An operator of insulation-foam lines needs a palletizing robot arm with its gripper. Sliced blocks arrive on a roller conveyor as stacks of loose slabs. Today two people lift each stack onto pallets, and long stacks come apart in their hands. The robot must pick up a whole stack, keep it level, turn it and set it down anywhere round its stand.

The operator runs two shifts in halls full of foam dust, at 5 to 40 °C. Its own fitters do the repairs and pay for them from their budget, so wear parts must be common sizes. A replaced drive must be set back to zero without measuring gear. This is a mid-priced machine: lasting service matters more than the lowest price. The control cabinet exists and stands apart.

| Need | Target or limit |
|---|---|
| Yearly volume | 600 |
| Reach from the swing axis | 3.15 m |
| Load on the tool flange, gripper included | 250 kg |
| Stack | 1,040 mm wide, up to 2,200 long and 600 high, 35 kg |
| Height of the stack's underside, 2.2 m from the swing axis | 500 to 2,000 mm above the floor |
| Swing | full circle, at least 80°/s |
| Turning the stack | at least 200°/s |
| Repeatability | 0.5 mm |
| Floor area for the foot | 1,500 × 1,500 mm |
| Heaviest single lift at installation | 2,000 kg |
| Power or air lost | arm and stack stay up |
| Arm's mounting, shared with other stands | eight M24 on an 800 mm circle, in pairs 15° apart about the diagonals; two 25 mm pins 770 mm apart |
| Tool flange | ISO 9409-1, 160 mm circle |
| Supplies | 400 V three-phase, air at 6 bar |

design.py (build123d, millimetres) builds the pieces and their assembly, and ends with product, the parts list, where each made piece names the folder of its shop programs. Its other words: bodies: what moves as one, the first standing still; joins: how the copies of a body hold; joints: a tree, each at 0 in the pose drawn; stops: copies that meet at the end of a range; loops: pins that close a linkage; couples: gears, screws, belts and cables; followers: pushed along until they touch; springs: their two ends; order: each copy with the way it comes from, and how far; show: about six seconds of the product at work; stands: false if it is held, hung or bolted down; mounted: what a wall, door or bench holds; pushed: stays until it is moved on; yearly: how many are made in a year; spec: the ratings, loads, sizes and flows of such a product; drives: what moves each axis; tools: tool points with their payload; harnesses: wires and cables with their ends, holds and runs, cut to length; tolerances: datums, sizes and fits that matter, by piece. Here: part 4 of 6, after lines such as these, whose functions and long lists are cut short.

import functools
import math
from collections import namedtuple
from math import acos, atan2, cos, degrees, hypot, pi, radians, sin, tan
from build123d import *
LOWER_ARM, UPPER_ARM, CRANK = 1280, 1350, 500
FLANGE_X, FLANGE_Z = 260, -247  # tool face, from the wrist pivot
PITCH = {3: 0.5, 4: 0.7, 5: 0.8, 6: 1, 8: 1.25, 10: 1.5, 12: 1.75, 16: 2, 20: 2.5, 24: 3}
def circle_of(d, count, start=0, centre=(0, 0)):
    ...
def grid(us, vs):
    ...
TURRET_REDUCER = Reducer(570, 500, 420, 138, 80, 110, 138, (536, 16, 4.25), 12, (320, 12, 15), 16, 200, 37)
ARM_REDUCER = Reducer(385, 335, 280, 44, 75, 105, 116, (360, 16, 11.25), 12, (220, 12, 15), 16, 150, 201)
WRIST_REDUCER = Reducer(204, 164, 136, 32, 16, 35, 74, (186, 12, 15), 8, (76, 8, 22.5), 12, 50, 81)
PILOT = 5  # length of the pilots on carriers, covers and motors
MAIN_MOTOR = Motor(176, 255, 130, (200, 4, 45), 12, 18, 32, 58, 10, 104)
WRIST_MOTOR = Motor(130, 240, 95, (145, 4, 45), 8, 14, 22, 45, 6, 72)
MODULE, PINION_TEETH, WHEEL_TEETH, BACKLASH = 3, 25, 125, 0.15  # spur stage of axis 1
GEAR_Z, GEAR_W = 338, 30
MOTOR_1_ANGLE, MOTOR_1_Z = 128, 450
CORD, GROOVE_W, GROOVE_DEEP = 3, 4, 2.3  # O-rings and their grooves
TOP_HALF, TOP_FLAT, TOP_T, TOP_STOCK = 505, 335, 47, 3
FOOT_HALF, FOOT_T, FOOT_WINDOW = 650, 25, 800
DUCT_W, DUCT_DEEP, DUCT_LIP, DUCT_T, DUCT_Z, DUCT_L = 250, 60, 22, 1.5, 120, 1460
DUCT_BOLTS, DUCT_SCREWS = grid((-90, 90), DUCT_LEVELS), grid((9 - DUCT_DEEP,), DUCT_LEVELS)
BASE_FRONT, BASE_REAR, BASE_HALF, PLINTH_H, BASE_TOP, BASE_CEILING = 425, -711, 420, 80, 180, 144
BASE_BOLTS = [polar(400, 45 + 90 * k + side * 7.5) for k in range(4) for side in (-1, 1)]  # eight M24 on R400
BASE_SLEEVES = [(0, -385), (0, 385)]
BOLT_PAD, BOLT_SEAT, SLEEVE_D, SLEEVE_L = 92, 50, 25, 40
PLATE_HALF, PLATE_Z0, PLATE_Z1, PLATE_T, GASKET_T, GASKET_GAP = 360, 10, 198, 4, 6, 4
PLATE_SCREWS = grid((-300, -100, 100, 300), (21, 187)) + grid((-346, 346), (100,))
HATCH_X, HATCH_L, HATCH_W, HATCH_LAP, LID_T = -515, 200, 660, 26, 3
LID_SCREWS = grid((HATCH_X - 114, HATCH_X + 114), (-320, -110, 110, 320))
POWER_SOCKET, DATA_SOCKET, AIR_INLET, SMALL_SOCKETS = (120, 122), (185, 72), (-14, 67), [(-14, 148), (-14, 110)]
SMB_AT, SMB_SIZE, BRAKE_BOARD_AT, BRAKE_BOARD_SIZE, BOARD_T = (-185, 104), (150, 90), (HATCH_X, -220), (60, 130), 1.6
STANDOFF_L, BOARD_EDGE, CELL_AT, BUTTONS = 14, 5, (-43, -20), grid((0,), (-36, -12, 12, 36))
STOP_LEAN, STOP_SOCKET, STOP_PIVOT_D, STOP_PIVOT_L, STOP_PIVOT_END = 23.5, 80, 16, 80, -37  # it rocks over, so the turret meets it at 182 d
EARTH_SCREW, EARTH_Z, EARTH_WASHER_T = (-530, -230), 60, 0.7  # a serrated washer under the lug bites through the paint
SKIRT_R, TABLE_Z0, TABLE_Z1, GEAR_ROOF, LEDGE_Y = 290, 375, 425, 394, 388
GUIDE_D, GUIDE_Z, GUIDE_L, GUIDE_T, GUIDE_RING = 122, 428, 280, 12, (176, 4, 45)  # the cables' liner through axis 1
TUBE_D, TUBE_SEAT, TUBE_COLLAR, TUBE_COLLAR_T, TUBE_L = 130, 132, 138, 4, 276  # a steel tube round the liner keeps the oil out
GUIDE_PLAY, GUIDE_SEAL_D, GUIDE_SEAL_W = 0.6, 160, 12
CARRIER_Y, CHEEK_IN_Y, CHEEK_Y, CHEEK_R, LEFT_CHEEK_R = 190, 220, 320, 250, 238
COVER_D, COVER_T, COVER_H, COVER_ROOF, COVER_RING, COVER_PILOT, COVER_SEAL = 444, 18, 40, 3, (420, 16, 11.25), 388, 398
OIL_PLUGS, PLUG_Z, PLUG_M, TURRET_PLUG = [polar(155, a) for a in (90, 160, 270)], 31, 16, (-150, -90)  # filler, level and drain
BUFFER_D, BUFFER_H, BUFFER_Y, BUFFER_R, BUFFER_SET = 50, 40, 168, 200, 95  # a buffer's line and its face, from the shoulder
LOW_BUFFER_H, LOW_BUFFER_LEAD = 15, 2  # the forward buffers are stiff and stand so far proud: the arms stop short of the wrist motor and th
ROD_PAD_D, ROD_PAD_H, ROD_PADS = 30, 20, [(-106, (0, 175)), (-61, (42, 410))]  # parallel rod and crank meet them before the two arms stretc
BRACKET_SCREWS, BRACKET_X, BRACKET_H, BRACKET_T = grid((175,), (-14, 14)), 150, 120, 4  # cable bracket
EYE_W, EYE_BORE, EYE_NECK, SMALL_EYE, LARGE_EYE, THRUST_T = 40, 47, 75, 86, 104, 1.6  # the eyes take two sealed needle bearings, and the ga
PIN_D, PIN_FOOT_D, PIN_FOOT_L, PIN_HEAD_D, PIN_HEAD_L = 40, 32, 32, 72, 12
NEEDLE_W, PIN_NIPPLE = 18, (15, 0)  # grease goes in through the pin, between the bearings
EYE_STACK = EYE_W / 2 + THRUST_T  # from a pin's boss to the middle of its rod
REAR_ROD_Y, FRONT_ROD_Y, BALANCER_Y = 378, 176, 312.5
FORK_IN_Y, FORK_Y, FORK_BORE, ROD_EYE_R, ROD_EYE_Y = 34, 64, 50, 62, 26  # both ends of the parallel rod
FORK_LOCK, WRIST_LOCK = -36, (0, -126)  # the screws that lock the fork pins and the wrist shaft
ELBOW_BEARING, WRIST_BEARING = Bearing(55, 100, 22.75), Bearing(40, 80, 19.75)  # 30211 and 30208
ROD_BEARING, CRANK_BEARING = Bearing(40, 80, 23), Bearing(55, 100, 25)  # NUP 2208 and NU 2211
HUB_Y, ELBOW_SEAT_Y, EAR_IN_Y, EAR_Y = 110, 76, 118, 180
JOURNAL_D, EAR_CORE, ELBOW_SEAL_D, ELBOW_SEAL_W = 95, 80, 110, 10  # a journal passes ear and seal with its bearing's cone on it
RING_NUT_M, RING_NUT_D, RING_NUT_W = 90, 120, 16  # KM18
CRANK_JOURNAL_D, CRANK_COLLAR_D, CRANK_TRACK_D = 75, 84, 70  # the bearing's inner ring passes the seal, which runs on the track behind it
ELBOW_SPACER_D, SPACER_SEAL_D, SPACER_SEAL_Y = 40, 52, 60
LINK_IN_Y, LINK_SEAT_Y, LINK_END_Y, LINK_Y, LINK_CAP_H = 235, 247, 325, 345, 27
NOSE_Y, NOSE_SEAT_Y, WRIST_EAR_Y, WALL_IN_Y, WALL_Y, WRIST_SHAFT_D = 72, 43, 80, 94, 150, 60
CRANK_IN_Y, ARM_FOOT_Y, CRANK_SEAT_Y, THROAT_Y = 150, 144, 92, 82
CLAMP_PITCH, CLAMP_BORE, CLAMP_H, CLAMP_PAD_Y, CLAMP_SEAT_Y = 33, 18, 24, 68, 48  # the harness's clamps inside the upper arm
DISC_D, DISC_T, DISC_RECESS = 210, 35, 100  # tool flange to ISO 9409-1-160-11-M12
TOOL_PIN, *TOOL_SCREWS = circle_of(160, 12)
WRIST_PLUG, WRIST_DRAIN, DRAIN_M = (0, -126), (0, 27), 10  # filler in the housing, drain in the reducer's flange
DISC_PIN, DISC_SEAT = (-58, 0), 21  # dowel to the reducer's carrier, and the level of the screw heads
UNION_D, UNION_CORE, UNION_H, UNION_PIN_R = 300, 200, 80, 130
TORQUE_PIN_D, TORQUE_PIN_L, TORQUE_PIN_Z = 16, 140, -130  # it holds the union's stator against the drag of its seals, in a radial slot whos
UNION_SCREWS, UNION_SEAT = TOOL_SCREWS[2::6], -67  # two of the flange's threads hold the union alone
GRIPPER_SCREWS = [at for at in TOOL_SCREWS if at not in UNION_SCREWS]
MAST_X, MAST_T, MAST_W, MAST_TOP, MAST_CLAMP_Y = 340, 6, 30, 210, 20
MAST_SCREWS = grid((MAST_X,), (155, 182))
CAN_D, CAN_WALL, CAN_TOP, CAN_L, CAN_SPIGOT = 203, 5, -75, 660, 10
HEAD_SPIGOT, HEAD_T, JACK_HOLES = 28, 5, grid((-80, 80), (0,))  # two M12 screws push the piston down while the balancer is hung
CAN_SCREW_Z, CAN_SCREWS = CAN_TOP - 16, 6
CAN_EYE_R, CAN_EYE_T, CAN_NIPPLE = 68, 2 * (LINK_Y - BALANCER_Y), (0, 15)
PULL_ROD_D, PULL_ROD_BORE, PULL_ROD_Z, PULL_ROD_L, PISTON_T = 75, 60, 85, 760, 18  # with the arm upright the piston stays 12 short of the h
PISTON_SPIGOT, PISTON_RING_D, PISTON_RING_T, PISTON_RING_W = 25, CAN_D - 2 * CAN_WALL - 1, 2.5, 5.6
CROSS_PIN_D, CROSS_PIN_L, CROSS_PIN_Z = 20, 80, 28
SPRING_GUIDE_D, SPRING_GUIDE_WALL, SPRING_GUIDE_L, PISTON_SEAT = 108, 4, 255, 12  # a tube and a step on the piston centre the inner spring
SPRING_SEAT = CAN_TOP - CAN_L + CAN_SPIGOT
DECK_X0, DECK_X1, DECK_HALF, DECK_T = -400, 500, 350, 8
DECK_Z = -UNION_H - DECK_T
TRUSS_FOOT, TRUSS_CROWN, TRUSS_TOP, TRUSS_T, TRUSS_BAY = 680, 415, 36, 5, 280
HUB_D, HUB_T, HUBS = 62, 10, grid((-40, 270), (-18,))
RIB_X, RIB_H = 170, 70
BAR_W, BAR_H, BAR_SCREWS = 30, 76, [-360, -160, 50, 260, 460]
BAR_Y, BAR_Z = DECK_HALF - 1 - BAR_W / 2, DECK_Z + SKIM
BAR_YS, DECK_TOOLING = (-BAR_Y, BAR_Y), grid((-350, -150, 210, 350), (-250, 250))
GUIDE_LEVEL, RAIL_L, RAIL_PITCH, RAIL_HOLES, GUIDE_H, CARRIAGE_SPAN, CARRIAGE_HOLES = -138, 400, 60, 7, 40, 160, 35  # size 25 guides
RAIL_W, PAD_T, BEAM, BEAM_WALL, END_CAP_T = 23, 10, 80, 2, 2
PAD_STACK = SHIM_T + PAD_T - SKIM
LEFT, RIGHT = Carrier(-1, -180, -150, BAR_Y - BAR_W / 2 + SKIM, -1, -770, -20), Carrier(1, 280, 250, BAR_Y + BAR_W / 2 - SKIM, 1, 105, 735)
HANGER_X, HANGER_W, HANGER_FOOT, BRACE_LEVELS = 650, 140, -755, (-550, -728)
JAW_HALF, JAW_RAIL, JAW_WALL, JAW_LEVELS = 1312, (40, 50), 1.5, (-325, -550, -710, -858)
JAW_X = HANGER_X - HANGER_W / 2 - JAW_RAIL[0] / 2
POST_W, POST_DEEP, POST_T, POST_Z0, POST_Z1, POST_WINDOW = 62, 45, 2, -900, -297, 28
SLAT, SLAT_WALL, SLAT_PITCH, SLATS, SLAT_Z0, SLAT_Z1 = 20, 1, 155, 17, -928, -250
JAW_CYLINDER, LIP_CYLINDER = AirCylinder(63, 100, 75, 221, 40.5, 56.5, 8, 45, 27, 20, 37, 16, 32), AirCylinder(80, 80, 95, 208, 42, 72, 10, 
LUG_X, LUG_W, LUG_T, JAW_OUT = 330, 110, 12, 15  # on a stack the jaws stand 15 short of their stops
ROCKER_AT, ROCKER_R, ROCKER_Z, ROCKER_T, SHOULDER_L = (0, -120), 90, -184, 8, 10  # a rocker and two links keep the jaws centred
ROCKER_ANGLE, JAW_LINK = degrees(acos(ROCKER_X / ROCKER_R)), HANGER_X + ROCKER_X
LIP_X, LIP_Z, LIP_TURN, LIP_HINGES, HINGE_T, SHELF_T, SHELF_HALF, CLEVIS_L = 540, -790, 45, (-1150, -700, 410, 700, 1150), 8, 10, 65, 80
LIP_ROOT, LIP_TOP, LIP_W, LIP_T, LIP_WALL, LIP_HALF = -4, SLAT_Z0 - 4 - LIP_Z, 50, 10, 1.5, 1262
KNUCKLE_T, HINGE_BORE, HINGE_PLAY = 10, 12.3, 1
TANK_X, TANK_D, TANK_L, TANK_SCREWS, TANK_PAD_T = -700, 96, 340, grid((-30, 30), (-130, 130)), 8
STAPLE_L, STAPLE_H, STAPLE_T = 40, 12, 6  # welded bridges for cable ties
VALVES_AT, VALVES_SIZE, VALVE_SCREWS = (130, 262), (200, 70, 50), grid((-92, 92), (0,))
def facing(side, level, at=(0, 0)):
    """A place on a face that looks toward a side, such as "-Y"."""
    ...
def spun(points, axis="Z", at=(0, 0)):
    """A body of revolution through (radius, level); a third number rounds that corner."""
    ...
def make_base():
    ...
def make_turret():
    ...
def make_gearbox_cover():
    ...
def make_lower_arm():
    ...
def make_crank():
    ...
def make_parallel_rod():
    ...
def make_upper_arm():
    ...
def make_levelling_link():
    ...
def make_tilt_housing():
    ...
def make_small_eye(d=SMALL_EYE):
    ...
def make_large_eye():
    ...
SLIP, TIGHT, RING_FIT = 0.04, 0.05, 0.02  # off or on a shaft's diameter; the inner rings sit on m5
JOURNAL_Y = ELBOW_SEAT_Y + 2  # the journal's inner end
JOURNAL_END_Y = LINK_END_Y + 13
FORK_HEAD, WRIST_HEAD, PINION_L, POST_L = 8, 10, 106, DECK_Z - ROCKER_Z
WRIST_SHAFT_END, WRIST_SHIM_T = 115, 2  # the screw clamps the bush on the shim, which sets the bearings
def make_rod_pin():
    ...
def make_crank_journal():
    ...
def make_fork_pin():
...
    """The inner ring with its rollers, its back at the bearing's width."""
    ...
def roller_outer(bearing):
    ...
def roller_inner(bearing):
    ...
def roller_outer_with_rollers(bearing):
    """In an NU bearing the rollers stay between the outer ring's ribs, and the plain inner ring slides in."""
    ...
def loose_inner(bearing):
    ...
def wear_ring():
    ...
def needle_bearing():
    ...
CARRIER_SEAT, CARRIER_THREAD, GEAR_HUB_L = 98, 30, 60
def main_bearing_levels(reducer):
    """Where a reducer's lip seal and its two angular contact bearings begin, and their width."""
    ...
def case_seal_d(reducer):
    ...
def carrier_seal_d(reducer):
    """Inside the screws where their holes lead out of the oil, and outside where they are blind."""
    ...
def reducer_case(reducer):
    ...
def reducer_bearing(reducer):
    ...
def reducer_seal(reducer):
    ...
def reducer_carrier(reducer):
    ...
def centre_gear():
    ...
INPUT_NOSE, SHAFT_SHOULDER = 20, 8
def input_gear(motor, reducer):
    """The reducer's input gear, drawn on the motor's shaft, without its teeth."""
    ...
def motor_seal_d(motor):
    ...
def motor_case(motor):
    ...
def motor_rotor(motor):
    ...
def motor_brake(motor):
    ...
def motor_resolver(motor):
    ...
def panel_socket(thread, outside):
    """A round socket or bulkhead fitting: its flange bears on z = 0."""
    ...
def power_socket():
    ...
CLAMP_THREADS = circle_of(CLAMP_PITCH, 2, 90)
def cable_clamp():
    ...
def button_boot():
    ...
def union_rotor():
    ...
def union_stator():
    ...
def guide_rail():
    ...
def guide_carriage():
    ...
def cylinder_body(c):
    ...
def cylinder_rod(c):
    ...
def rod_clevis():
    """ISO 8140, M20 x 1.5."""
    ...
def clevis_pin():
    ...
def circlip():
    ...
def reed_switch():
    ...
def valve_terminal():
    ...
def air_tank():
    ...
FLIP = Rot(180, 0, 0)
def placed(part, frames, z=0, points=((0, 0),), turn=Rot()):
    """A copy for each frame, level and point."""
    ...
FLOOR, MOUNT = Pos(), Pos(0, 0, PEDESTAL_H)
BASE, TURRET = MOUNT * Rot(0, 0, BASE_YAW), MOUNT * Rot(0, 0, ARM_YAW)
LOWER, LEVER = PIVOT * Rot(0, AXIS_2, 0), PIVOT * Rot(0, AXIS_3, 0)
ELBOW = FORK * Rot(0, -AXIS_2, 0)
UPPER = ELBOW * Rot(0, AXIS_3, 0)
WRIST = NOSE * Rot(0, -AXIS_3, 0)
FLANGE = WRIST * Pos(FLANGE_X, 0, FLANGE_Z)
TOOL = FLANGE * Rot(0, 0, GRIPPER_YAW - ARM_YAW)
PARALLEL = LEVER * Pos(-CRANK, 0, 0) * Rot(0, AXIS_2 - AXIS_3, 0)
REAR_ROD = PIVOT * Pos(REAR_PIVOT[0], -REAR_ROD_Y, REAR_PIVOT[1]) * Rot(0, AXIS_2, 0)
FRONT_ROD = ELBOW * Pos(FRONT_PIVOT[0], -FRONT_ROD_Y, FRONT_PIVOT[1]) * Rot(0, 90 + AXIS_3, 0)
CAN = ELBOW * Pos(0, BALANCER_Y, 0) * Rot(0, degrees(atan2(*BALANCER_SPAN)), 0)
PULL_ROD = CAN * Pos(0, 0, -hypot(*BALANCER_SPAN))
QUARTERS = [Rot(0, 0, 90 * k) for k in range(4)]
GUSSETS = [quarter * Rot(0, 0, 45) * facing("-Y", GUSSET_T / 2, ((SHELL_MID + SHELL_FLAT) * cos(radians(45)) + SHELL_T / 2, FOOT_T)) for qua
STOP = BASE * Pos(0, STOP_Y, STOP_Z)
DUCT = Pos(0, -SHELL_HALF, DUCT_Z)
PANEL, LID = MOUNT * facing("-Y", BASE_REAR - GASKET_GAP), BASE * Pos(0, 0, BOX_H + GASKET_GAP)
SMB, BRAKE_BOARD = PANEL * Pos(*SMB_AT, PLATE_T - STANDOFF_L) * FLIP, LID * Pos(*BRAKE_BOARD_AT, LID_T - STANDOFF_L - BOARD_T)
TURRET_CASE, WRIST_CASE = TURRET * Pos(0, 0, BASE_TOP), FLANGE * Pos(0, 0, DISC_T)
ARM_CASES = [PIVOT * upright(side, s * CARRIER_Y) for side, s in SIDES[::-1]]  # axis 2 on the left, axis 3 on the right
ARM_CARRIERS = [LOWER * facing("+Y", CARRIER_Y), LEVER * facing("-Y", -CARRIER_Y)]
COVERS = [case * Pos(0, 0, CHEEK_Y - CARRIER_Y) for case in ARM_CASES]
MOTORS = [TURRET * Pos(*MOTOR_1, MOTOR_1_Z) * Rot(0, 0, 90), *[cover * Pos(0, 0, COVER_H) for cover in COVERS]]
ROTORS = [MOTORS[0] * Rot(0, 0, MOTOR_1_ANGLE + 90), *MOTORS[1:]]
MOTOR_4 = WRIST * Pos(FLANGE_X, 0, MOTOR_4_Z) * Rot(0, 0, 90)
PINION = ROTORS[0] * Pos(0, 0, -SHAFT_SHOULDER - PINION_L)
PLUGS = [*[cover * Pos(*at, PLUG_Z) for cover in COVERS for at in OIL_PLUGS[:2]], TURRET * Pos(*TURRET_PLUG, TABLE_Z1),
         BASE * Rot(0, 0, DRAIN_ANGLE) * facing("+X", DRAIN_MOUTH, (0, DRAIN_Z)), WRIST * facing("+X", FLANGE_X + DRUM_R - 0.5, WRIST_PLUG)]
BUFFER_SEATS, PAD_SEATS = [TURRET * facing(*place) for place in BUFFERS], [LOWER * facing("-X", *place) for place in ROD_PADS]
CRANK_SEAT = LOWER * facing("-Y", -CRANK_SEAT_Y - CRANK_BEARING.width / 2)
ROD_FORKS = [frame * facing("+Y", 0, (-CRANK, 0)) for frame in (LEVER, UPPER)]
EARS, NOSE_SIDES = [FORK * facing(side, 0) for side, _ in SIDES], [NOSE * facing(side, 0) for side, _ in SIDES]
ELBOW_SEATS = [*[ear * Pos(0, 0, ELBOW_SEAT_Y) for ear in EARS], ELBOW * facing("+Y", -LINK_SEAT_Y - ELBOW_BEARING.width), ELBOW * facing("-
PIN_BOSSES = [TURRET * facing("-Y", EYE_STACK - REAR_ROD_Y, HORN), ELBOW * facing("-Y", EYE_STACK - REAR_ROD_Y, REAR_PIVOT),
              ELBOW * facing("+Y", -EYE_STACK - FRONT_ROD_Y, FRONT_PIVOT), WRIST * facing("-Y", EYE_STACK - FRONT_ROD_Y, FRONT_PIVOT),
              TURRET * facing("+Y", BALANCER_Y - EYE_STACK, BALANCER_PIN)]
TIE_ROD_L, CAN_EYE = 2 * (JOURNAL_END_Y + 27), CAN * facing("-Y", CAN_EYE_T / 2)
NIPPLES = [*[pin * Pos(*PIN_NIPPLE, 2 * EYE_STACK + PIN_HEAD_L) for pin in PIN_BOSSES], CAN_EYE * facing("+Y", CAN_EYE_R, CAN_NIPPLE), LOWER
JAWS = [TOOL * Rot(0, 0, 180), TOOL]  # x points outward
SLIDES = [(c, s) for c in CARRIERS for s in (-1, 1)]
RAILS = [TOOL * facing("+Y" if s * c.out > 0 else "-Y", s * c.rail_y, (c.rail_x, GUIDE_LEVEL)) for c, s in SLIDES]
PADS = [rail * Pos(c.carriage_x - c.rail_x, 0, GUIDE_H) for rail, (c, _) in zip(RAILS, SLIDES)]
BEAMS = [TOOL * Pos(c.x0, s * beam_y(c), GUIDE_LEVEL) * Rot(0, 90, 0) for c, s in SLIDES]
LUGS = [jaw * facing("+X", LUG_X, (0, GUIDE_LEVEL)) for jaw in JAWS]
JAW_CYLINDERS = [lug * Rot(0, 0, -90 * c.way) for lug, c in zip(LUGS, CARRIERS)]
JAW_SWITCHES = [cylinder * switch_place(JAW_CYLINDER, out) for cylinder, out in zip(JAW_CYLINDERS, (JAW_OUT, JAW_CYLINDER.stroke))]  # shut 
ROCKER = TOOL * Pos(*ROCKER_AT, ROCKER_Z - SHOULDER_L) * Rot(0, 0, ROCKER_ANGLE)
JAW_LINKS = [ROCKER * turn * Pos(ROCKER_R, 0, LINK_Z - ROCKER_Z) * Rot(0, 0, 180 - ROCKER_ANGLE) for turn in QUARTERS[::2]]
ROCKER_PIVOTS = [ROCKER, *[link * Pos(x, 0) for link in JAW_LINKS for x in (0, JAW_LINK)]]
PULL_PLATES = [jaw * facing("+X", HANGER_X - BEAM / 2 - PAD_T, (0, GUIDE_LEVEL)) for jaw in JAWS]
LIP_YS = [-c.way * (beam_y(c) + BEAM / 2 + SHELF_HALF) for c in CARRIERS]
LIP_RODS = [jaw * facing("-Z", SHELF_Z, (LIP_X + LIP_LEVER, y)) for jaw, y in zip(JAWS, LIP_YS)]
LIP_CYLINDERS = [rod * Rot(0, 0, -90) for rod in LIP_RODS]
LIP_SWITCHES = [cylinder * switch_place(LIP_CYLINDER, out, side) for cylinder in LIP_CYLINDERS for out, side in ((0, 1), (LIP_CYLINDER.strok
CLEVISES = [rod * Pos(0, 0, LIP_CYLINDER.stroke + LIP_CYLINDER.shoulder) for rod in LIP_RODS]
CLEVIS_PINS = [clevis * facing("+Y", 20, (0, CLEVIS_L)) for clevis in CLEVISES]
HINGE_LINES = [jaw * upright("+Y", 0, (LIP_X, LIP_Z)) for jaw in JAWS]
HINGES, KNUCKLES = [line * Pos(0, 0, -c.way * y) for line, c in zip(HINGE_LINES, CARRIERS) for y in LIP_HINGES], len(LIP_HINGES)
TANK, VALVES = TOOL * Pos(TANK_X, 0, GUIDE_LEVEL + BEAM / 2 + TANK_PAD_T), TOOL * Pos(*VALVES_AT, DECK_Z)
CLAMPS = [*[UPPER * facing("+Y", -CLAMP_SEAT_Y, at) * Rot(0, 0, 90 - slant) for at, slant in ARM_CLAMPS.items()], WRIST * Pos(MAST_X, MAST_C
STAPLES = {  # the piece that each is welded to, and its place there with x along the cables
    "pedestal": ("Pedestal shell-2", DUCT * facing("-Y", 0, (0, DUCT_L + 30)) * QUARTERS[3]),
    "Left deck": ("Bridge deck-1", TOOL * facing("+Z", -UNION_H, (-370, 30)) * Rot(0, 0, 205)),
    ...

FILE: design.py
if __name__ == "__main__":
    assembly = Compound(children=[
        FLOOR * make_pedestal_foot(),  # Pedestal foot-1
        *placed(make_pedestal_shell(), QUARTERS[::2], FOOT_T),  # Pedestal shell
        *placed(make_pedestal_gusset(), GUSSETS),  # Pedestal gusset
        BASE * Pos(0, 0, -TOP_T) * make_pedestal_top(),  # Pedestal top-1
        DUCT * make_cable_duct(),  # Cable duct-1
        *placed(cap_screw(6, 10), [DUCT * facing("-Y", 0)], DUCT_T, DUCT_BOLTS),  # Duct bolt
        DUCT * make_duct_cover(),  # Duct cover-1
        *placed(tapping_screw(), [DUCT * facing(side, s * DUCT_W / 2, at) for side, s in (("-X", -1), ("+X", 1)) for at in DUCT_SCREWS]),  # Duct screw

        BASE * make_base(),  # Base-1
        *placed(dowel(SLEEVE_D, SLEEVE_L), [BASE], -SLEEVE_L / 2, BASE_SLEEVES),  # Locating pin
        *placed(tube(44, 9.5, 4), [BASE], BOLT_SEAT, BASE_BOLTS),  # Base washer
        *placed(cap_screw(24, 90), [BASE], BOLT_SEAT + 4, BASE_BOLTS),  # Base bolt
        STOP * Rot(0, STOP_LEAN, 0) * make_stop_pin(),  # Stop pin-1
        STOP * facing("+Y", STOP_PIVOT_END) * tube(STOP_PIVOT_D, 3, STOP_PIVOT_L),  # Stop pivot-1
        BASE * Pos(*EARTH_SCREW, EARTH_Z) * tube(11, 2.3, EARTH_WASHER_T),  # Earth lock washer-1
        BASE * Pos(*EARTH_SCREW, EARTH_Z + EARTH_WASHER_T + 1) * cap_screw(6, 12),  # Earth screw-1
        *placed(tube(SPACER_D, 2.8, GASKET_GAP), [PANEL], -GASKET_GAP, PLATE_SCREWS),  # Plate spacer
        *placed(tube(SPACER_D, 2.8, GASKET_GAP), [LID], -GASKET_GAP, LID_SCREWS),  # Lid spacer
        PANEL * Pos(0, 0, -(GASKET_T + GASKET_GAP) / 2) * make_plate_gasket(),  # Plate gasket-1
        PANEL * make_connector_plate(),  # Connector plate-1
        *placed(cap_screw(6, 16), [PANEL], PLATE_T, PLATE_SCREWS),  # Plate screw
        PANEL * Pos(*POWER_SOCKET, PLATE_T) * power_socket(),  # Power socket-1
        *placed(cap_screw(4, 8), [PANEL * Pos(*POWER_SOCKET)], PLATE_T + 4, POWER_SOCKET_SCREWS),  # Socket screw
        PANEL * Pos(*DATA_SOCKET, PLATE_T) * panel_socket(20, 23),  # Data socket-1
        PANEL * Pos(*AIR_INLET, PLATE_T) * panel_socket(20, 18),  # Air inlet-1
        PANEL * Pos(*SMALL_SOCKETS[0], PLATE_T) * panel_socket(16, 12),  # User socket-1
        PANEL * Pos(*SMALL_SOCKETS[1], PLATE_T) * panel_socket(16, 12),  # Brake socket-1
        *placed(nut(20, 24, 4), [PANEL], -4, [DATA_SOCKET, AIR_INLET]),  # Large lock nut
        *placed(nut(16, 19, 3), [PANEL], -3, SMALL_SOCKETS),  # Small lock nut
        *placed(tube(STANDOFF_D, 0.6, STANDOFF_L), [SMB], -STANDOFF_L, board_holes(SMB_SIZE)),  # Plate standoff
        SMB * make_measurement_board(),  # Measurement board-1
        *placed(cap_screw(3, 8), [SMB], BOARD_T, board_holes(SMB_SIZE)),  # Measurement board screw
        LID * Pos(0, 0, -(GASKET_T + GASKET_GAP) / 2) * make_lid_gasket(),  # Lid gasket-1
        LID * make_base_lid(),  # Base lid-1
        LID * Pos(*BRAKE_BOARD_AT, LID_T) * make_button_guard(),  # Button guard-1
        *placed(cap_screw(6, 12), [LID], LID_T, LID_SCREWS),  # Lid screw
        *placed(button_boot(), [LID * Pos(*BRAKE_BOARD_AT)], 0, BUTTONS),  # Button boot
        *placed(tube(STANDOFF_D, 0.6, STANDOFF_L), [BRAKE_BOARD], BOARD_T + STANDOFF_L, board_holes(BRAKE_BOARD_SIZE), FLIP),  # Lid standoff
        BRAKE_BOARD * make_brake_release_board(),  # Brake release board-1
        *placed(cap_screw(3, 8), [BRAKE_BOARD], 0, board_holes(BRAKE_BOARD_SIZE), FLIP),  # Brake board screw

        TURRET * make_turret(),  # Turret-1
        TURRET_CASE * reducer_case(TURRET_REDUCER),  # Turret reducer case-1
        BASE * Pos(0, 0, BASE_TOP) * reducer_carrier(TURRET_REDUCER),  # Turret reducer carrier-1
        *placed(reducer_bearing(TURRET_REDUCER), [TURRET_CASE], main_bearing_levels(TURRET_REDUCER)[1:3]),  # Turret reducer bearing
        TURRET_CASE * Pos(0, 0, main_bearing_levels(TURRET_REDUCER)[0]) * reducer_seal(TURRET_REDUCER),  # Turret reducer seal-1
        TURRET_CASE * Pos(0, 0, TURRET_REDUCER.z1 - GROOVE_DEEP / 2) * o_ring(case_seal_d(TURRET_REDUCER)),  # Turret O-ring-1
        BASE * Pos(0, 0, BASE_TOP + GROOVE_DEEP / 2) * o_ring(carrier_seal_d(TURRET_REDUCER)),  # Base O-ring-1
        BASE * Pos(0, 0, BASE_TOP - PILOT - 1 - GUIDE_SEAL_W) * shaft_seal(TUBE_D, GUIDE_SEAL_D, GUIDE_SEAL_W),  # Guide seal-1
        TURRET * Pos(0, 0, GUIDE_Z - TUBE_L) * make_centre_tube(),  # Centre tube-1
        *placed(cap_screw(12, 50), [TURRET_CASE], TURRET_REDUCER.z0, circle_of(*TURRET_REDUCER.case_ring), FLIP),  # Turret case screw
        *placed(cap_screw(16, 60), [BASE], BASE_CEILING, circle_of(*TURRET_REDUCER.carrier_ring), FLIP),  # Turret carrier screw
        TURRET * Pos(0, 0, GEAR_Z) * Rot(0, 0, MOTOR_1_ANGLE + 180 / WHEEL_TEETH) * centre_gear(),  # Centre gear-1
        PINION * make_pinion(),  # Pinion-1
        PINION * FLIP * make_pinion_washer(),  # Pinion washer-1
        PINION * FLIP * Pos(0, 0, 5) * cap_screw(8, 80),  # Pinion screw-1
        TURRET * Pos(0, 0, GUIDE_Z - GUIDE_L) * make_cable_guide(),  # Cable guide-1
        *placed(tube(18, 5.8, 1.6), [TURRET], GUIDE_Z + GUIDE_T, circle_of(*GUIDE_RING)),  # Guide washer
        *placed(cap_screw(6, 25), [TURRET], GUIDE_Z + GUIDE_T + 1.6, circle_of(*GUIDE_RING)),  # Guide screw
        TURRET * facing("-Y", 25, (BRACKET_X, TABLE_Z1)) * make_cable_bracket(),  # Cable bracket-1
        *placed(cap_screw(8, 16), [TURRET], TABLE_Z1 + BRACKET_T, BRACKET_SCREWS),  # Bracket screw
        *placed(oil_plug(), PLUGS),  # Oil plug
        *placed(oil_coupling(), COVERS, PLUG_Z, OIL_PLUGS[2:]),  # Oil coupling
        *placed(motor_case(MAIN_MOTOR), MOTORS),  # Main motor
        *placed(motor_rotor(MAIN_MOTOR), ROTORS),  # Main rotor
        *placed(motor_brake(MAIN_MOTOR), MOTORS, MAIN_MOTOR.length - 80),  # Main brake
        *placed(motor_resolver(MAIN_MOTOR), MOTORS, MAIN_MOTOR.length - 40),  # Main resolver
        *placed(o_ring(motor_seal_d(MAIN_MOTOR)), MOTORS, GROOVE_DEEP / 2),  # Motor O-ring
        *placed(cap_screw(12, 40), MOTORS, MAIN_MOTOR.foot, circle_of(*MAIN_MOTOR.ring)),  # Motor screw

        *placed(reducer_case(ARM_REDUCER), ARM_CASES),  # Arm reducer case
        *placed(reducer_carrier(ARM_REDUCER), ARM_CARRIERS),  # Arm reducer carrier
        *placed(reducer_bearing(ARM_REDUCER), ARM_CASES, main_bearing_levels(ARM_REDUCER)[1:3]),  # Arm reducer bearing
        *placed(reducer_seal(ARM_REDUCER), ARM_CASES, main_bearing_levels(ARM_REDUCER)[0]),  # Arm reducer seal
        *placed(o_ring(case_seal_d(ARM_REDUCER)), ARM_CASES, ARM_REDUCER.z0 + GROOVE_DEEP / 2),  # Case O-ring
        *placed(o_ring(carrier_seal_d(ARM_REDUCER)), ARM_CARRIERS, GROOVE_DEEP / 2),  # Carrier O-ring
        *placed(cap_screw(12, 50), ARM_CASES, ARM_REDUCER.z1, circle_of(*ARM_REDUCER.case_ring)),  # Arm case screw
        *placed(cap_screw(16, 120), ARM_CARRIERS, CARRIER_SEAT, circle_of(*ARM_REDUCER.carrier_ring)),  # Arm carrier screw
        *placed(input_gear(MAIN_MOTOR, ARM_REDUCER), ROTORS[1:]),  # Arm input gear
        *placed(cap_screw(8, 40), ROTORS[1:], -MAIN_MOTOR.shaft_l - INPUT_NOSE, turn=FLIP),  # Arm input screw
        *placed(make_gearbox_cover(), COVERS),  # Gearbox cover
        *placed(o_ring(COVER_SEAL), COVERS, GROOVE_DEEP / 2),  # Cover O-ring
        *placed(cap_screw(8, 35), COVERS, COVER_T, circle_of(*COVER_RING)),  # Cover screw

        LOWER * make_lower_arm(),  # Lower arm-1
        *placed(buffer(BUFFER_D, LOW_BUFFER_H, 10, 16), BUFFER_SEATS[:2]),  # Low buffer
        *placed(buffer(BUFFER_D, BUFFER_H, 10, 16), BUFFER_SEATS[2:]),  # Buffer
        *placed(buffer(ROD_PAD_D, ROD_PAD_H, 8, 10), PAD_SEATS),  # Rod pad
        LEVER * make_crank(),  # Crank-1
        LEVER * facing("+Y", PILOT + 1 - CARRIER_Y) * make_crank_journal(),  # Crank journal-1
        CRANK_SEAT * roller_outer_with_rollers(CRANK_BEARING),  # Crank bearing outer-1
        CRANK_SEAT * loose_inner(CRANK_BEARING),  # Crank bearing inner-1
        LOWER * facing("+Y", 4 - ARM_FOOT_Y) * shaft_seal(CRANK_TRACK_D, CRANK_BEARING.outside, 10),  # Crank seal-1
        PARALLEL * make_parallel_rod(),  # Parallel rod-1
        *placed(roller_outer(ROD_BEARING), ROD_FORKS),  # Rod bearing outer
        *placed(roller_inner(ROD_BEARING), ROD_FORKS),  # Rod bearing inner
        *placed(shaft_seal(FORK_BORE, ROD_BEARING.outside, 8), [fork * turn for fork in ROD_FORKS for turn in (Rot(), FLIP)], -ROD_EYE_Y),  # Rod seal
        *placed(make_fork_pin(), ROD_FORKS, -FORK_Y - FORK_HEAD),  # Fork pin
        *placed(make_fork_bush(), ROD_FORKS, FORK_Y + FORK_HEAD, turn=FLIP),  # Fork bush
        *placed(cap_screw(12, 35), ROD_FORKS, FORK_Y + FORK_HEAD - 13),  # Fork screw
        *placed(cap_screw(6, 20), ROD_FORKS, -FORK_Y - FORK_HEAD, [(FORK_LOCK, 0)], FLIP),  # Lock screw

        UPPER * make_upper_arm(),  # Upper arm-1
        *placed(make_elbow_journal(), EARS, JOURNAL_Y),  # Elbow journal
        EARS[0] * Pos(0, 0, -JOURNAL_Y) * make_elbow_spacer(),  # Elbow spacer-1
        *placed(shaft_seal(ELBOW_SPACER_D, SPACER_SEAL_D, 7), EARS, SPACER_SEAL_Y),  # Spacer seal
        *placed(taper_cup(ELBOW_BEARING), ELBOW_SEATS),  # Elbow bearing cup
        *placed(taper_cone(ELBOW_BEARING), ELBOW_SEATS),  # Elbow bearing cone
        *placed(shaft_seal(JOURNAL_D, ELBOW_SEAL_D, ELBOW_SEAL_W), EARS, HUB_Y, turn=FLIP),  # Elbow seal
        *placed(ring_nut(RING_NUT_M, RING_NUT_D, RING_NUT_W), EARS, EAR_Y),  # Ring nut
        *placed(make_elbow_cap(), EARS, EAR_Y),  # Elbow cap
        *placed(ring_nut(50, 70, 11), EARS, LINK_END_Y),  # Bearing nut
        EARS[0] * Pos(0, 0, TIE_ROD_L / 2) * spun([*shank(20, TIE_ROD_L), (0, 0)]),  # Tie rod-1
        *placed(lock_nut(), EARS, JOURNAL_END_Y),  # Tie rod nut
        ELBOW * make_levelling_link(),  # Levelling link-1
        *placed(shaft_seal(70, ELBOW_BEARING.outside, 10), [ear * Pos(0, 0, y) for ear, y in zip(EARS, (LINK_IN_Y, LINK_Y - CAN_EYE_T))], 1),  # Link seal
        *placed(make_link_cap(), EARS, LINK_Y - 10),  # Link cap
        REAR_ROD * Pos(0, 0, EYE_NECK) * make_rear_rod_tube(),  # Rear rod tube-1
        FRONT_ROD * Pos(0, 0, EYE_NECK) * make_front_rod_tube(),  # Front rod tube-1
        *placed(make_small_eye(), [REAR_ROD, REAR_ROD * Pos(0, 0, LOWER_ARM) * FLIP, PULL_ROD]),  # Small eye
        *placed(make_large_eye(), [FRONT_ROD, FRONT_ROD * Pos(0, 0, UPPER_ARM) * FLIP]),  # Large eye
        *placed(make_rod_pin(), PIN_BOSSES, -PIN_FOOT_L),  # Rod pin
        *placed(cap_screw(12, 100), PIN_BOSSES, 2 * EYE_STACK),  # Pin screw
        *placed(tube(66, 12, THRUST_T - 0.1), PIN_BOSSES, (0, THRUST_T + EYE_W + 0.1)),  # Thrust washer
        *placed(needle_bearing(), PIN_BOSSES, (THRUST_T, THRUST_T + EYE_W - NEEDLE_W)),  # Needle bearing
        *placed(make_nipple_nipple(), NIPPLES),  # Grease nipple

        CAN * Pos(0, 0, CAN_TOP - CAN_L) * make_balancer_can(),  # Balancer can-1
        CAN * Pos(0, 0, CAN_TOP - CAN_L - 15) * make_can_bottom(),  # Can bottom-1
        CAN * Pos(0, 0, CAN_TOP - CAN_L - 14) * tube(PULL_ROD_D + 5, 2.45, 40),  # Guide bush-1
        CAN * Pos(0, 0, SPRING_SEAT) * make_spring_guide(),  # Spring guide-1
        CAN * Pos(0, 0, CAN_TOP - HEAD_SPIGOT) * make_can_head(),  # Can head-1
        *placed(vent_plug(), [CAN], CAN_TOP + HEAD_T, JACK_HOLES),  # Vent plug
        CAN_EYE * make_can_eye(),  # Can eye-1
        *placed(button_screw(), [CAN * place for place in radial_places(CAN_D / 2, CAN_SCREW_Z)]),  # Can screw
        EARS[1] * Pos(0, 0, LINK_SEAT_Y) * make_balancer_spacer(),  # Balancer spacer-1
        EARS[1] * Pos(0, 0, BALANCER_Y) * roller_outer(CRANK_BEARING),  # Balancer bearing outer-1
        EARS[1] * Pos(0, 0, BALANCER_Y) * roller_inner(CRANK_BEARING),  # Balancer bearing inner-1
        CAN * Pos(0, 0, SPRING_SEAT) * make_outer_spring(),  # Outer spring-1
        CAN * Pos(0, 0, SPRING_SEAT) * make_inner_spring(),  # Inner spring-1
        PULL_ROD * Pos(0, 0, PULL_ROD_Z) * make_pull_rod(),  # Pull rod-1
        PULL_ROD * Pos(0, 0, PULL_ROD_Z + PULL_ROD_L - PISTON_SPIGOT) * make_piston(),  # Piston-1
        PULL_ROD * Pos(0, 0, PULL_ROD_Z + PULL_ROD_L + PISTON_SEAT + (PISTON_T - PISTON_RING_W) / 2) * wear_ring(),  # Wear ring-1
        PULL_ROD * Pos(0, 0, EYE_NECK) * make_rod_plug(),  # Rod plug-1
        PULL_ROD * facing("+X", -CROSS_PIN_L / 2, (0, PULL_ROD_Z + CROSS_PIN_Z)) * tube(CROSS_PIN_D, 4, CROSS_PIN_L),  # Cross pin-1

        WRIST * make_tilt_housing(),  # Tilt housing-1
        *placed(taper_cup(WRIST_BEARING), NOSE_SIDES, NOSE_SEAT_Y),  # Wrist bearing cup
        *placed(taper_cone(WRIST_BEARING), NOSE_SIDES, NOSE_SEAT_Y),  # Wrist bearing cone
        *placed(shaft_seal(WRIST_SHAFT_D, WRIST_BEARING.outside, 8), NOSE_SIDES, NOSE_Y, turn=FLIP),  # Wrist seal
        WRIST * facing("+Y", -WALL_Y - WRIST_HEAD) * make_wrist_shaft(),  # Wrist shaft-1
        WRIST * facing("-Y", WALL_Y + WRIST_HEAD) * make_wrist_bush(),  # Wrist bush-1
        WRIST * facing("+Y", WRIST_SHAFT_END) * tube(35, 5, WRIST_SHIM_T),  # Wrist shim-1
        WRIST * facing("+Y", WALL_Y + WRIST_HEAD - 31) * cap_screw(12, 35),  # Wrist screw-1
        WRIST * Pos(*WRIST_LOCK, (WRIST_SHAFT_D + TIGHT) / 2 + 16) * set_screw(),  # Wrist set screw-1
        WRIST_CASE * reducer_case(WRIST_REDUCER),  # Wrist reducer case-1
        WRIST_CASE * facing("+X", WRIST_REDUCER.flange / 2 - 0.5, WRIST_DRAIN) * oil_plug(DRAIN_M, 8),  # Wrist drain plug-1
        TOOL * Pos(0, 0, DISC_T) * reducer_carrier(WRIST_REDUCER),  # Wrist reducer carrier-1
        *placed(reducer_bearing(WRIST_REDUCER), [WRIST_CASE], main_bearing_levels(WRIST_REDUCER)[1:3]),  # Wrist reducer bearing
        WRIST_CASE * Pos(0, 0, main_bearing_levels(WRIST_REDUCER)[0]) * reducer_seal(WRIST_REDUCER),  # Wrist reducer seal-1
        WRIST_CASE * Pos(0, 0, WRIST_REDUCER.z1 - GROOVE_DEEP / 2) * o_ring(case_seal_d(WRIST_REDUCER)),  # Wrist O-ring-1
        *placed(cap_screw(8, 35), [WRIST_CASE], WRIST_REDUCER.z0, circle_of(*WRIST_REDUCER.case_ring), FLIP),  # Wrist case screw
        MOTOR_4 * motor_case(WRIST_MOTOR),  # Wrist motor-1
        MOTOR_4 * motor_rotor(WRIST_MOTOR),  # Wrist rotor-1
        MOTOR_4 * Pos(0, 0, WRIST_MOTOR.length - 80) * motor_brake(WRIST_MOTOR),  # Wrist brake-1
        MOTOR_4 * Pos(0, 0, WRIST_MOTOR.length - 40) * motor_resolver(WRIST_MOTOR),  # Wrist resolver-1
        MOTOR_4 * Pos(0, 0, GROOVE_DEEP / 2) * o_ring(motor_seal_d(WRIST_MOTOR)),  # Wrist motor O-ring-1
        *placed(cap_screw(8, 35), [MOTOR_4], WRIST_MOTOR.foot, circle_of(*WRIST_MOTOR.ring)),  # Wrist motor screw
        MOTOR_4 * input_gear(WRIST_MOTOR, WRIST_REDUCER),  # Wrist input gear-1
        MOTOR_4 * FLIP * Pos(0, 0, WRIST_MOTOR.shaft_l + INPUT_NOSE) * cap_screw(8, 40),  # Wrist input screw-1
        TOOL * make_turning_disc(),  # Turning disc-1
        *placed(cap_screw(12, 35), [TOOL], DISC_SEAT, circle_of(*WRIST_REDUCER.carrier_ring), FLIP),  # Disc screw
        TOOL * Pos(*DISC_PIN, DISC_T - 15) * tube(12, 2.5, 30),  # Disc pin-1
        WRIST * facing("+X", MAST_X - MAST_W / 2) * make_cable_mast(),  # Cable mast-1

        *placed(cap_screw(8, 20), [WRIST * facing("+Y", MAST_T - WALL_IN_Y, at) for at in MAST_SCREWS]),  # Mast screw
        *placed(cable_clamp(), CLAMPS),  # Cable clamp
        *placed(cap_screw(8, 35), CLAMPS[:2], CLAMP_SEAT_Y - CLAMP_PAD_Y, CLAMP_THREADS, FLIP),  # Arm clamp screw
        *placed(cap_screw(8, 20), CLAMPS[2:], -MAST_T, CLAMP_THREADS, FLIP),  # Mast clamp screw

        TOOL * union_rotor(),  # Union rotor-1
        FLANGE * union_stator(),  # Union stator-1
        WRIST * Pos(FLANGE_X - UNION_PIN_R, 0, TORQUE_PIN_Z) * FLIP * dowel(TORQUE_PIN_D, TORQUE_PIN_L),  # Torque pin-1
        TOOL * Pos(*TOOL_PIN, -12) * dowel(12, 24),  # Tool pin-1
        *placed(cap_screw(12, 100), [TOOL], UNION_SEAT, UNION_SCREWS, FLIP),  # Union screw
        TOOL * Pos(*TOOL_PIN, DECK_Z) * dowel(12, 20),  # Deck pin-1
        *placed(cap_screw(12, 110), [TOOL], DECK_Z, GRIPPER_SCREWS, FLIP),  # Tool screw
        TOOL * Pos(0, 0, DECK_Z) * make_bridge_deck(),  # Bridge deck-1
        *placed(make_bridge_truss(), [TOOL * facing("-Y", 0)], (DECK_HALF, -DECK_HALF - TRUSS_T)),  # Bridge truss
        *placed(make_truss_hub(), [TOOL * facing("-Y", -DECK_HALF - TRUSS_T)], 0, HUBS),  # Truss hub
        *placed(cap_screw(6, 10), [TOOL * facing("-Y", -DECK_HALF - TRUSS_T)], 3.5, HUBS),  # Hub screw
        *placed(make_bridge_rib(), [jaw * facing("+X", RIB_X, (0, -UNION_H)) for jaw in JAWS]),  # Bridge rib
        *placed(make_cylinder_lug(), LUGS),  # Cylinder lug
        *placed(make_rail_bar(), [TOOL], BAR_Z, grid((0,), BAR_YS)),  # Rail bar
        *placed(cap_screw(10, 30), [TOOL], -UNION_H, grid(BAR_SCREWS, BAR_YS)),  # Bar screw
        *placed(guide_rail(), RAILS),  # Guide rail
        *placed(cap_screw(6, 25), RAILS, 13, RAIL_SCREWS),  # Rail screw
        *placed(guide_carriage(), PADS, -GUIDE_H, grid((-CARRIAGE_SPAN / 2, CARRIAGE_SPAN / 2), (0,))),  # Guide carriage
        *placed(make_carriage_shim(), PADS),  # Carriage shim
        *placed(make_carriage_pad(), PADS, PAD_STACK, turn=FLIP),  # Carriage pad
        *placed(cap_screw(6, 16), PADS, PAD_STACK, PAD_HOLES),  # Carriage screw
        *placed(make_left_beam(), BEAMS[:2]),  # Left beam
        *placed(make_right_beam(), BEAMS[2:]),  # Right beam
        *placed(make_beam_cap(), [beam * Pos(0, 0, z) for beam, (c, _) in zip(BEAMS, SLIDES) for z in (-END_CAP_T, c.x1 - c.x0)]),  # Beam cap
        JAWS[0] * facing("-Y", span(LEFT) / 2, (HANGER_X, GUIDE_LEVEL)) * make_left_cross_tube(),  # Left cross tube-1
        JAWS[1] * facing("-Y", span(RIGHT) / 2, (HANGER_X, GUIDE_LEVEL)) * make_right_cross_tube(),  # Right cross tube-1
        *placed(make_pull_plate(), PULL_PLATES),  # Pull plate
        *placed(make_hanger(), [TOOL * Pos(c.way * HANGER_X, s * beam_y(c)) for c, s in SLIDES], HANGER_FOOT),  # Hanger
        *placed(make_left_brace(), [JAWS[0] * facing("-Y", span(LEFT) / 2)], 0, grid((HANGER_X,), BRACE_LEVELS)),  # Left brace
        *placed(make_right_brace(), [JAWS[1] * facing("-Y", span(RIGHT) / 2)], 0, grid((HANGER_X,), BRACE_LEVELS)),  # Right brace
        *placed(make_jaw_tube(), [jaw * facing("-Y", JAW_HALF) for jaw in JAWS], 0, grid((JAW_X,), JAW_LEVELS)),  # Jaw tube
        *placed(make_jaw_post(), [jaw * Pos(JAW_X, 0) * turn for jaw in JAWS for turn in QUARTERS[::2]], POST_Z0, [(0, -JAW_HALF)]),  # Jaw post
        *placed(make_jaw_slat(), JAWS, SLAT_Z0, [(JAW_X - (JAW_RAIL[0] + SLAT) / 2, SLAT_PITCH * (k - SLATS // 2)) for k in range(SLATS)]),  # Jaw slat
        *placed(cylinder_body(JAW_CYLINDER), JAW_CYLINDERS),  # Jaw cylinder
        *placed(cylinder_rod(JAW_CYLINDER), JAW_CYLINDERS, JAW_OUT),  # Jaw piston rod
        *placed(cap_screw(8, 25), JAW_CYLINDERS, LUG_T, cylinder_screws(JAW_CYLINDER)),  # Jaw cylinder screw
        *placed(reed_switch(), JAW_SWITCHES),  # Jaw switch
        *placed(make_rod_extension(), JAW_CYLINDERS, JAW_OUT + JAW_CYLINDER.shoulder),  # Rod extension
        *placed(cap_screw(12, 30), PULL_PLATES, PAD_T),  # Extension screw
        TOOL * Pos(*ROCKER_AT, DECK_Z) * FLIP * make_rocker_post(),  # Rocker post-1
        ROCKER * Pos(0, 0, 1) * make_jaw_rocker(),  # Jaw rocker-1
        *placed(make_jaw_link(), JAW_LINKS, 1),  # Jaw link
        *placed(make_link_pad(), JAW_LINKS, SHOULDER_L, [(JAW_LINK, 0)]),  # Link pad
        *placed(make_flanged_bush_bush(), ROCKER_PIVOTS, FLANGED_BUSH_T, turn=FLIP),  # Rocker bush
        *placed(shoulder_screw(), ROCKER_PIVOTS, turn=FLIP),  # Rocker screw
        *placed(make_cylinder_shelf(), LIP_RODS, turn=QUARTERS[2]),  # Cylinder shelf
        *placed(cylinder_body(LIP_CYLINDER), LIP_CYLINDERS),  # Lip cylinder
        *placed(cylinder_rod(LIP_CYLINDER), LIP_CYLINDERS, LIP_CYLINDER.stroke),  # Lip piston rod
        *placed(reed_switch(), LIP_SWITCHES),  # Lip switch
        *placed(cap_screw(10, 25), LIP_CYLINDERS, SHELF_T, cylinder_screws(LIP_CYLINDER)),  # Lip cylinder screw
        *placed(rod_clevis(), CLEVISES),  # Clevis
        *placed(clevis_pin(), CLEVIS_PINS),  # Clevis pin
        *placed(circlip(), CLEVIS_PINS, -41.35),  # Clevis clip
        *placed(make_hinge_lug(), HINGES),  # Hinge lug
        *placed(make_lip_knuckle(), HINGES, HINGE_T + HINGE_PLAY),  # Lip knuckle
        *placed(shoulder_screw(), HINGES, -HINGE_PLAY, turn=FLIP),  # Hinge screw
        *placed(make_lip_bar(), HINGE_LINES, -LIP_HALF, [(LIP_ROOT + LIP_W / 2, LIP_TOP - LIP_T / 2)]),  # Lip bar
        *placed(make_lip_lever(), [line * Pos(0, 0, y) for line, y in zip(HINGE_LINES, LIP_YS)], -KNUCKLE_T / 2),  # Lip lever
        *placed(make_tie_bridge(), [place * facing("-Y", STAPLE_T / 2) for _, place in STAPLES.values()]),  # Tie bridge
        TANK * Pos(0, 0, -TANK_PAD_T) * make_tank_pad(),  # Tank pad-1
        TANK * air_tank(),  # Air tank-1
        *placed(cap_screw(6, 10), [TANK], 3, TANK_SCREWS),  # Tank screw
        VALVES * valve_terminal(),  # Valve terminal-1
        *placed(cap_screw(6, 12), [VALVES], -6, VALVE_SCREWS, FLIP),  # Valve screw
    ])


# ================================================================ the product
def point(frame, *at):
    return [round(c, 3) for c in (frame * Pos(*at)).position]


def way(frame, *along):
    return [round(c, 6) for c in (frame * Pos(*along)).position - frame.position]


def lot(name, count, k=1):
    """The names of the k-th lot of so many copies."""
    return [f"{name}-{(k - 1) * count + n + 1}" for n in range(count)]


def each(k, *names):
    return [f"{name}-{k}" for name in names]


# ---------------------------------------------------------------- pieces
ROBOT_PAINT, GRIPPER_PAINT, PEDESTAL_PAINT = "#d0553f paint", "#e05a38 paint", "#0a78a8 paint"


def made(material, finish, *names):
    return {name: {"folder": name.lower().replace(" ", "_"), "material": material, "finish": finish} for name in names}


def standard(size, *names):
    return {name: {"bought": size} for name in names}


def locked(size, *names):
    """Screws in pivots and turning parts, and those too short to keep their preload."""
    return standard(f"{size} with thread lock", *names)


def unit(sold_as, finish, grams, material="steel"):
    """The parts of one bought unit, each with its mass."""
    return {name: {"bought": sold_as, "finish": finish, "material": material, "grams": mass} for name, mass in grams.items()}


def ring_of_rubber(name, middle):
    return standard(f"ORING {middle - CORD}x{CORD}", name)


def threads(male, d, start, end, points=((0, 0),), pitch=0):
    return [{"male": male, "d": d, "pitch": pitch or PITCH[d], "from": [*at, start], "to": [*at, end]} for at in points]


PIECES = {
    **made("ductile iron", ROBOT_PAINT, "Base", "Turret", "Lower arm", "Crank", "Parallel rod", "Upper arm"),
    **made("cast iron", ROBOT_PAINT, "Gearbox cover"),
    **made("aluminium A356", ROBOT_PAINT, "Levelling link", "Tilt housing"),  # the foundry treats them to T6
    **made("structural steel S355", ROBOT_PAINT, "Small eye", "Large eye", "Rear rod tube", "Front rod tube", "Balancer can", "Can bottom", "Can head", "Can eye", "Rod plug"),
    **made("structural steel S355", "steel", "Piston", "Spring guide"), **made("structural steel S355", "chrome", "Pull rod"),
    **made("structural steel S355", "blackened steel", "Stop pin"),
    **made("case-hardening steel 16MnCr5", "steel", "Pinion"),
    **made("case-hardening steel 16MnCr5", ROBOT_PAINT, "Rod pin"),
    **made("alloy steel 42CrMo4", "blackened steel", "Crank journal", "Elbow journal"),
    **made("alloy steel 42CrMo4", ROBOT_PAINT, "Fork pin", "Fork bush", "Wrist shaft", "Wrist bush"),
    **made("steel C45", "blackened steel", "Turning disc", "Elbow spacer", "Balancer spacer", "Centre tube", "Pinion washer"),
    **made("aluminium 6061-T6", ROBOT_PAINT, "Elbow cap", "Link cap"),
    **made("aluminium 6061-T6", "dark grey paint", "Rail bar"), **made("aluminium 6061-T6", "aluminium", "Truss hub"),
    **made("free-cutting steel 11SMnPb30", "zinc steel", "Rod extension"),
    **made("acetal (POM)", "black plastic", "Cable guide"),
    **made("spring steel", "blackened steel", "Outer spring", "Inner spring"),
    **made("foam", "black rubber", "Plate gasket", "Lid gasket"),  # closed-cell EPDM
    **made("FR4", "green plastic", "Measurement board", "Brake release board"),
    **made("mild steel S235", "#c3cabb paint", "Connector plate"),
    **made("mild steel S235", ROBOT_PAINT, "Base lid", "Button guard", "Cable mast"),
    **made("mild steel S235", "zinc steel", "Cable bracket", "Jaw rocker", "Jaw link"),
    **made("galvanised steel DX51D", "zinc steel", "Cable duct", "Duct cover"),
    **made("mild steel S235", PEDESTAL_PAINT, "Pedestal foot", "Pedestal shell", "Pedestal gusset", "Pedestal top"),
    **made("mild steel S235", GRIPPER_PAINT, "Bridge deck", "Bridge truss", "Bridge rib", "Cylinder lug", "Carriage pad", "Left beam", "Right beam", "Beam cap",
           "Left cross tube", "Right cross tube", "Pull plate", "Hanger", "Left brace", "Right brace", "Jaw tube", "Jaw post", "Cylinder shelf", "Hinge lug",
           "Lip knuckle", "Lip bar", "Lip lever", "Tank pad", "Tie bridge", "Rocker post", "Link pad"),
    **made("stainless steel 304", "steel", "Jaw slat", "Carriage shim"),

    **unit("AC servo motor 400 V 6 kW, 30 N m at 1900 rpm, 80 N m peak, 3500 rpm at most, with 24 V brake 45 N m, resolver and PTC", ROBOT_PAINT,
           {"Main motor": 16500, "Main rotor": 7500, "Main brake": 2400, "Main resolver": 300}),
    **unit("AC servo motor 400 V 3 kW, 10 N m at 2900 rpm, 30 N m peak, 4500 rpm at most, with 24 V brake 15 N m, resolver and PTC", ROBOT_PAINT,
           {"Wrist motor": 8000, "Wrist rotor": 3400, "Wrist brake": 1100, "Wrist resolver": 250}),
    **unit("hollow cycloidal reducer, size RV-500C, ratio 37, with centre gear and main bearings", ROBOT_PAINT,  # the ratio is rounded
           {"Turret reducer case": 52000, "Turret reducer carrier": 78000, "Turret reducer bearing": 4500, "Turret reducer seal": 300, "Centre gear": 20000}),
    **unit("cycloidal reducer, 385 flange, ratio 201, 5400 N m rated, 13500 at peak, with input gear and main bearings", "blackened steel",  # built to order
           {"Arm reducer case": 24000, "Arm reducer carrier": 37000, "Arm reducer bearing": 2000, "Arm reducer seal": 150, "Arm input gear": 400}),
    **unit("cycloidal reducer, 204 flange, ratio 81, 1200 N m rated, 3000 at peak, with input gear and main bearings", ROBOT_PAINT,  # built to order
           {"Wrist reducer case": 4000, "Wrist reducer carrier": 7400, "Wrist reducer bearing": 300, "Wrist reducer seal": 40, "Wrist input gear": 180}),
    **unit("taper roller bearing 30211, 55 x 100 x 22.75", "steel", {"Elbow bearing cup": 231, "Elbow bearing cone": 469}),
    **unit("taper roller bearing 30208, 40 x 80 x 19.75", "steel", {"Wrist bearing cup": 140, "Wrist bearing cone": 280}),
    **unit("cylindrical roller bearing NU 2211 C4, 55 x 100 x 25", "steel", {"Crank bearing outer": 585, "Crank bearing inner": 205}),
    **unit("cylindrical roller bearing NUP 2211 C3, 55 x 100 x 25", "steel", {"Balancer bearing outer": 300, "Balancer bearing inner": 520}),
    **unit("cylindrical roller bearing NUP 2208 C3, 40 x 80 x 23", "steel", {"Rod bearing outer": 190, "Rod bearing inner": 320}),
    **unit("needle bearing HK4018-RS, 40 x 47 x 18, its seal outward", "steel", {"Needle bearing": 45}),
    **unit("wrapped plain bush 75 x 80 x 40, PTFE lined", "bronze", {"Guide bush": 185}),
    **unit("flanged plain bush 12 x 14 x 9, flange 20, plastic", "dark grey plastic", {"Rocker bush": 0.77}, "filled pa6 with solid lubricant"),
    **unit("thrust washer 42 x 66 x 1.5, plastic", "dark grey plastic", {"Thrust washer": 4.5}, "filled pa6 with solid lubricant"),
    **unit("shaft seal 40 x 52 x 7, NBR", "black rubber", {"Spacer seal": 11}, "rubber NBR"),
    **unit("shaft seal 50 x 80 x 8, NBR", "black rubber", {"Rod seal": 35}, "rubber NBR"),
    **unit("shaft seal 60 x 80 x 8, NBR", "black rubber", {"Wrist seal": 26}, "rubber NBR"),
    **unit("shaft seal 70 x 100 x 10, NBR", "black rubber", {"Link seal": 58, "Crank seal": 58}, "rubber NBR"),
    **unit("shaft seal 95 x 110 x 10, NBR", "black rubber", {"Elbow seal": 36}, "rubber NBR"),
    **unit("shaft seal 130 x 160 x 12, NBR", "black rubber", {"Guide seal": 125}, "rubber NBR"),
    **unit("polyurethane buffer 50 x 40, 92 Shore A, M10 stud", "black rubber", {"Buffer": 130}, "rubber"),
    **unit("polyurethane buffer 50 x 15, 92 Shore A, M10 stud", "black rubber", {"Low buffer": 75}, "rubber"),
    **unit("polyurethane buffer 30 x 20, 92 Shore A, M8 stud", "black rubber", {"Rod pad": 28}, "rubber"),
    **unit("grease nipple M6, DIN 71412 A, straight", "zinc steel", {"Grease nipple": 3.1}),
    **unit("oil drain coupling M16 x 1.5, with cap", "black plastic", {"Oil coupling": 110}),
    **unit("vent plug M12, sintered bronze", "bronze", {"Vent plug": 16}, "brass"),
    **unit("screw plug DIN 906 M10 x 1", "blackened steel", {"Wrist drain plug": 4}),
    **unit("lock nut KM10, M50 x 1.5, with thread lock", "steel", {"Bearing nut": 150}),
    **unit("steel spacer 6.4 x 12 x 4", "zinc steel", {"Plate spacer": 2.5, "Lid spacer": 2.5}),
    **unit(f"slotted spring pin ISO 8752 {CROSS_PIN_D} x {CROSS_PIN_L}, heavy duty, 280 kN", "blackened steel", {"Cross pin": 120}),
    **unit("slotted spring pin ISO 8752 16 x 80, heavy duty, 171 kN", "blackened steel", {"Stop pivot": 74}),
    **unit("slotted spring pin ISO 8752 12 x 30, heavy duty, 104 kN", "blackened steel", {"Disc pin": 17}),
    **unit("serrated lock washer DIN 6798 A 6.4", "zinc steel", {"Earth lock washer": 0.4}),
    **unit("shim ring DIN 988 25 x 35 x 2, chosen to suit", "steel", {"Wrist shim": 7}),
    **unit("piston guide strip 5.6 x 2.5, PTFE with bronze, cut to length", "bronze", {"Wear ring": 26}, "PTFE"),
    **unit("sealing boot for a push button, 12 mm hole", "black rubber", {"Button boot": 2}, "silicone"),
    **unit("split cable clamp DIN 3015, 18 mm, with tapped steel plate", "black plastic", {"Cable clamp": 95}),
    **unit("screw plug DIN 906 M16 x 1.5", "blackened steel", {"Oil plug": 14}),
    **unit("large washer ISO 7093 M6, 6.4 x 18 x 1.6", "zinc steel", {"Guide washer": 2.8}),
    **unit("lock nut KM18, M90 x 2, with thread lock", "steel", {"Ring nut": 570}),
    **unit("socket cap screw M24 x 90, class 8.8", "blackened steel", {"Base bolt": 450}),
    **unit("shoulder screw 12 x 10, M10 x 12, with thread lock", "blackened steel", {"Hinge screw": 31, "Rocker screw": 31}),
    **unit("heavy-duty panel socket, size 10 B, 18 poles, 500 V 16 A", "grey paint", {"Power socket": 190}, "aluminium"),
    **unit("M23 panel socket, 12 poles", "nickel", {"Data socket": 60}, "brass"),
    **unit("M12 panel socket, A-coded, 5 poles", "nickel", {"User socket": 25}, "brass"),
    **unit("M12 panel socket, T-coded, 4 poles, 63 V 12 A", "nickel", {"Brake socket": 25}, "brass"),
    **unit("push-in bulkhead fitting for 8 mm hose, M20 x 1.5", "nickel", {"Air inlet": 45}, "brass"),
    **unit("panel lock nut M20 x 1.5", "nickel", {"Large lock nut": 6}, "brass"),
    **unit("panel lock nut M16 x 1.5", "nickel", {"Small lock nut": 3}, "brass"),
    **unit("rotary union for an ISO 9409-1-160 flange, one air way, with slip ring, 8 ways 24 V 2 A", "blackened steel", {"Union rotor": 8500, "Union stator": 4500}, "aluminium"),
    **unit("profile rail guide, size 25, 400 long, with two carriages", "steel", {"Guide rail": 1280, "Guide carriage": 510}),
    **unit("air cylinder ISO 15552, bore 63, stroke 100, 1682 N pull at 6 bar, with 24 V reed switch", "aluminium", {"Jaw cylinder": 1630, "Jaw piston rod": 670, "Jaw switch": 2}, "aluminium"),
    **unit("air cylinder ISO 15552, bore 80, stroke 80, 3016 N push at 6 bar, with two 24 V reed switches", "aluminium", {"Lip cylinder": 2500, "Lip piston rod": 1100, "Lip switch": 2}, "aluminium"),
    **unit("rod clevis ISO 8140 M20 x 1.5 with pin, set with thread lock", "zinc steel", {"Clevis": 590, "Clevis pin": 120}),
    **unit("shaft circlip DIN 471 20 x 1.2, groove 19 x 1.3", "blackened spring steel", {"Clevis clip": 1.3}, "spring steel"),
    **unit("valve terminal, four 5/3 solenoid valves 24 V 1 W with closed centre, two pressure regulators, bus node and six inputs", "aluminium", {"Valve terminal": 1100}, "aluminium"),
    **unit("air tank 1.3 l, 16 bar, with foot and non-return valve", "steel", {"Air tank": 1900}, "stainless steel 304"),

    **ring_of_rubber("Turret O-ring", case_seal_d(TURRET_REDUCER)), **ring_of_rubber("Case O-ring", case_seal_d(ARM_REDUCER)),
    **ring_of_rubber("Wrist O-ring", case_seal_d(WRIST_REDUCER)), **ring_of_rubber("Cover O-ring", COVER_SEAL),
    **ring_of_rubber("Motor O-ring", motor_seal_d(MAIN_MOTOR)), **ring_of_rubber("Wrist motor O-ring", motor_seal_d(WRIST_MOTOR)),
    **ring_of_rubber("Base O-ring", carrier_seal_d(TURRET_REDUCER)), **ring_of_rubber("Carrier O-ring", carrier_seal_d(ARM_REDUCER)),
    **standard("ISO4762 M3x8", "Measurement board screw", "Brake board screw"), **standard("ISO4762 M4x8", "Socket screw"),
    **standard("ISO4762 M6x12", "Lid screw", "Earth screw"), **standard("ISO4762 M6x16", "Plate screw"), **standard("ISO4762 M6x25", "Rail screw"),
    **standard("ISO4762 M8x25", "Jaw cylinder screw"), **standard("ISO4762 M8x35", "Wrist motor screw", "Cover screw", "Arm clamp screw"), **standard("ISO4762 M8x35 class 12.9", "Wrist case screw"),
    **standard("ISO4762 M10x25", "Lip cylinder screw"), **standard("ISO4762 M12x40", "Motor screw"), **standard("ISO4762 M12x50 class 12.9", "Turret case screw", "Arm case screw"),
    **standard("ISO4762 M12x110 class 10.9", "Tool screw"),
    **standard("ISO4762 M16x60 class 12.9", "Turret carrier screw"), **standard("ISO4762 M16x120 class 12.9", "Arm carrier screw"),
    **locked("ISO4762 M6x10", "Tank screw", "Duct bolt", "Hub screw"), **locked("ISO4762 M6x12", "Valve screw"), **locked("ISO4762 M6x16", "Carriage screw"), **locked("ISO4762 M6x25", "Guide screw"),
    **locked("ISO4762 M8x16", "Bracket screw"), **locked("ISO4762 M8x20", "Mast screw", "Mast clamp screw"), **locked("ISO4762 M8x40", "Arm input screw", "Wrist input screw"),
    **locked("ISO4762 M8x80", "Pinion screw"), **locked("ISO4762 M10x30", "Bar screw"), **locked("ISO4762 M12x35 class 12.9", "Disc screw"), **locked("ISO7380 M10x25", "Can screw"),
    **locked("ISO4762 M12x30", "Extension screw"), **locked("ISO4762 M12x35", "Fork screw", "Wrist screw"), **locked("ISO4762 M12x100", "Pin screw", "Union screw"),
    **locked("ISO4762 M6x20", "Lock screw"), **locked("ISO4026 M10x16", "Wrist set screw"),
    **standard("ISO2338 12x20", "Deck pin"),
    **standard("TAPPING 4.2x9.5", "Duct screw"), **standard("ISO7040 M20", "Tie rod nut"), **standard(f"ROD M20x{TIE_ROD_L}", "Tie rod"), **standard("ISO7089 M24", "Base washer"),
    **standard(f"ISO2338 {SLEEVE_D}x{SLEEVE_L}", "Locating pin"), **standard("ISO2338 12x24", "Tool pin"), **standard(f"ISO2338 {TORQUE_PIN_D}x{TORQUE_PIN_L}", "Torque pin"),
    **standard(f"STANDOFF M3x{STANDOFF_L}", "Plate standoff", "Lid standoff"),
}
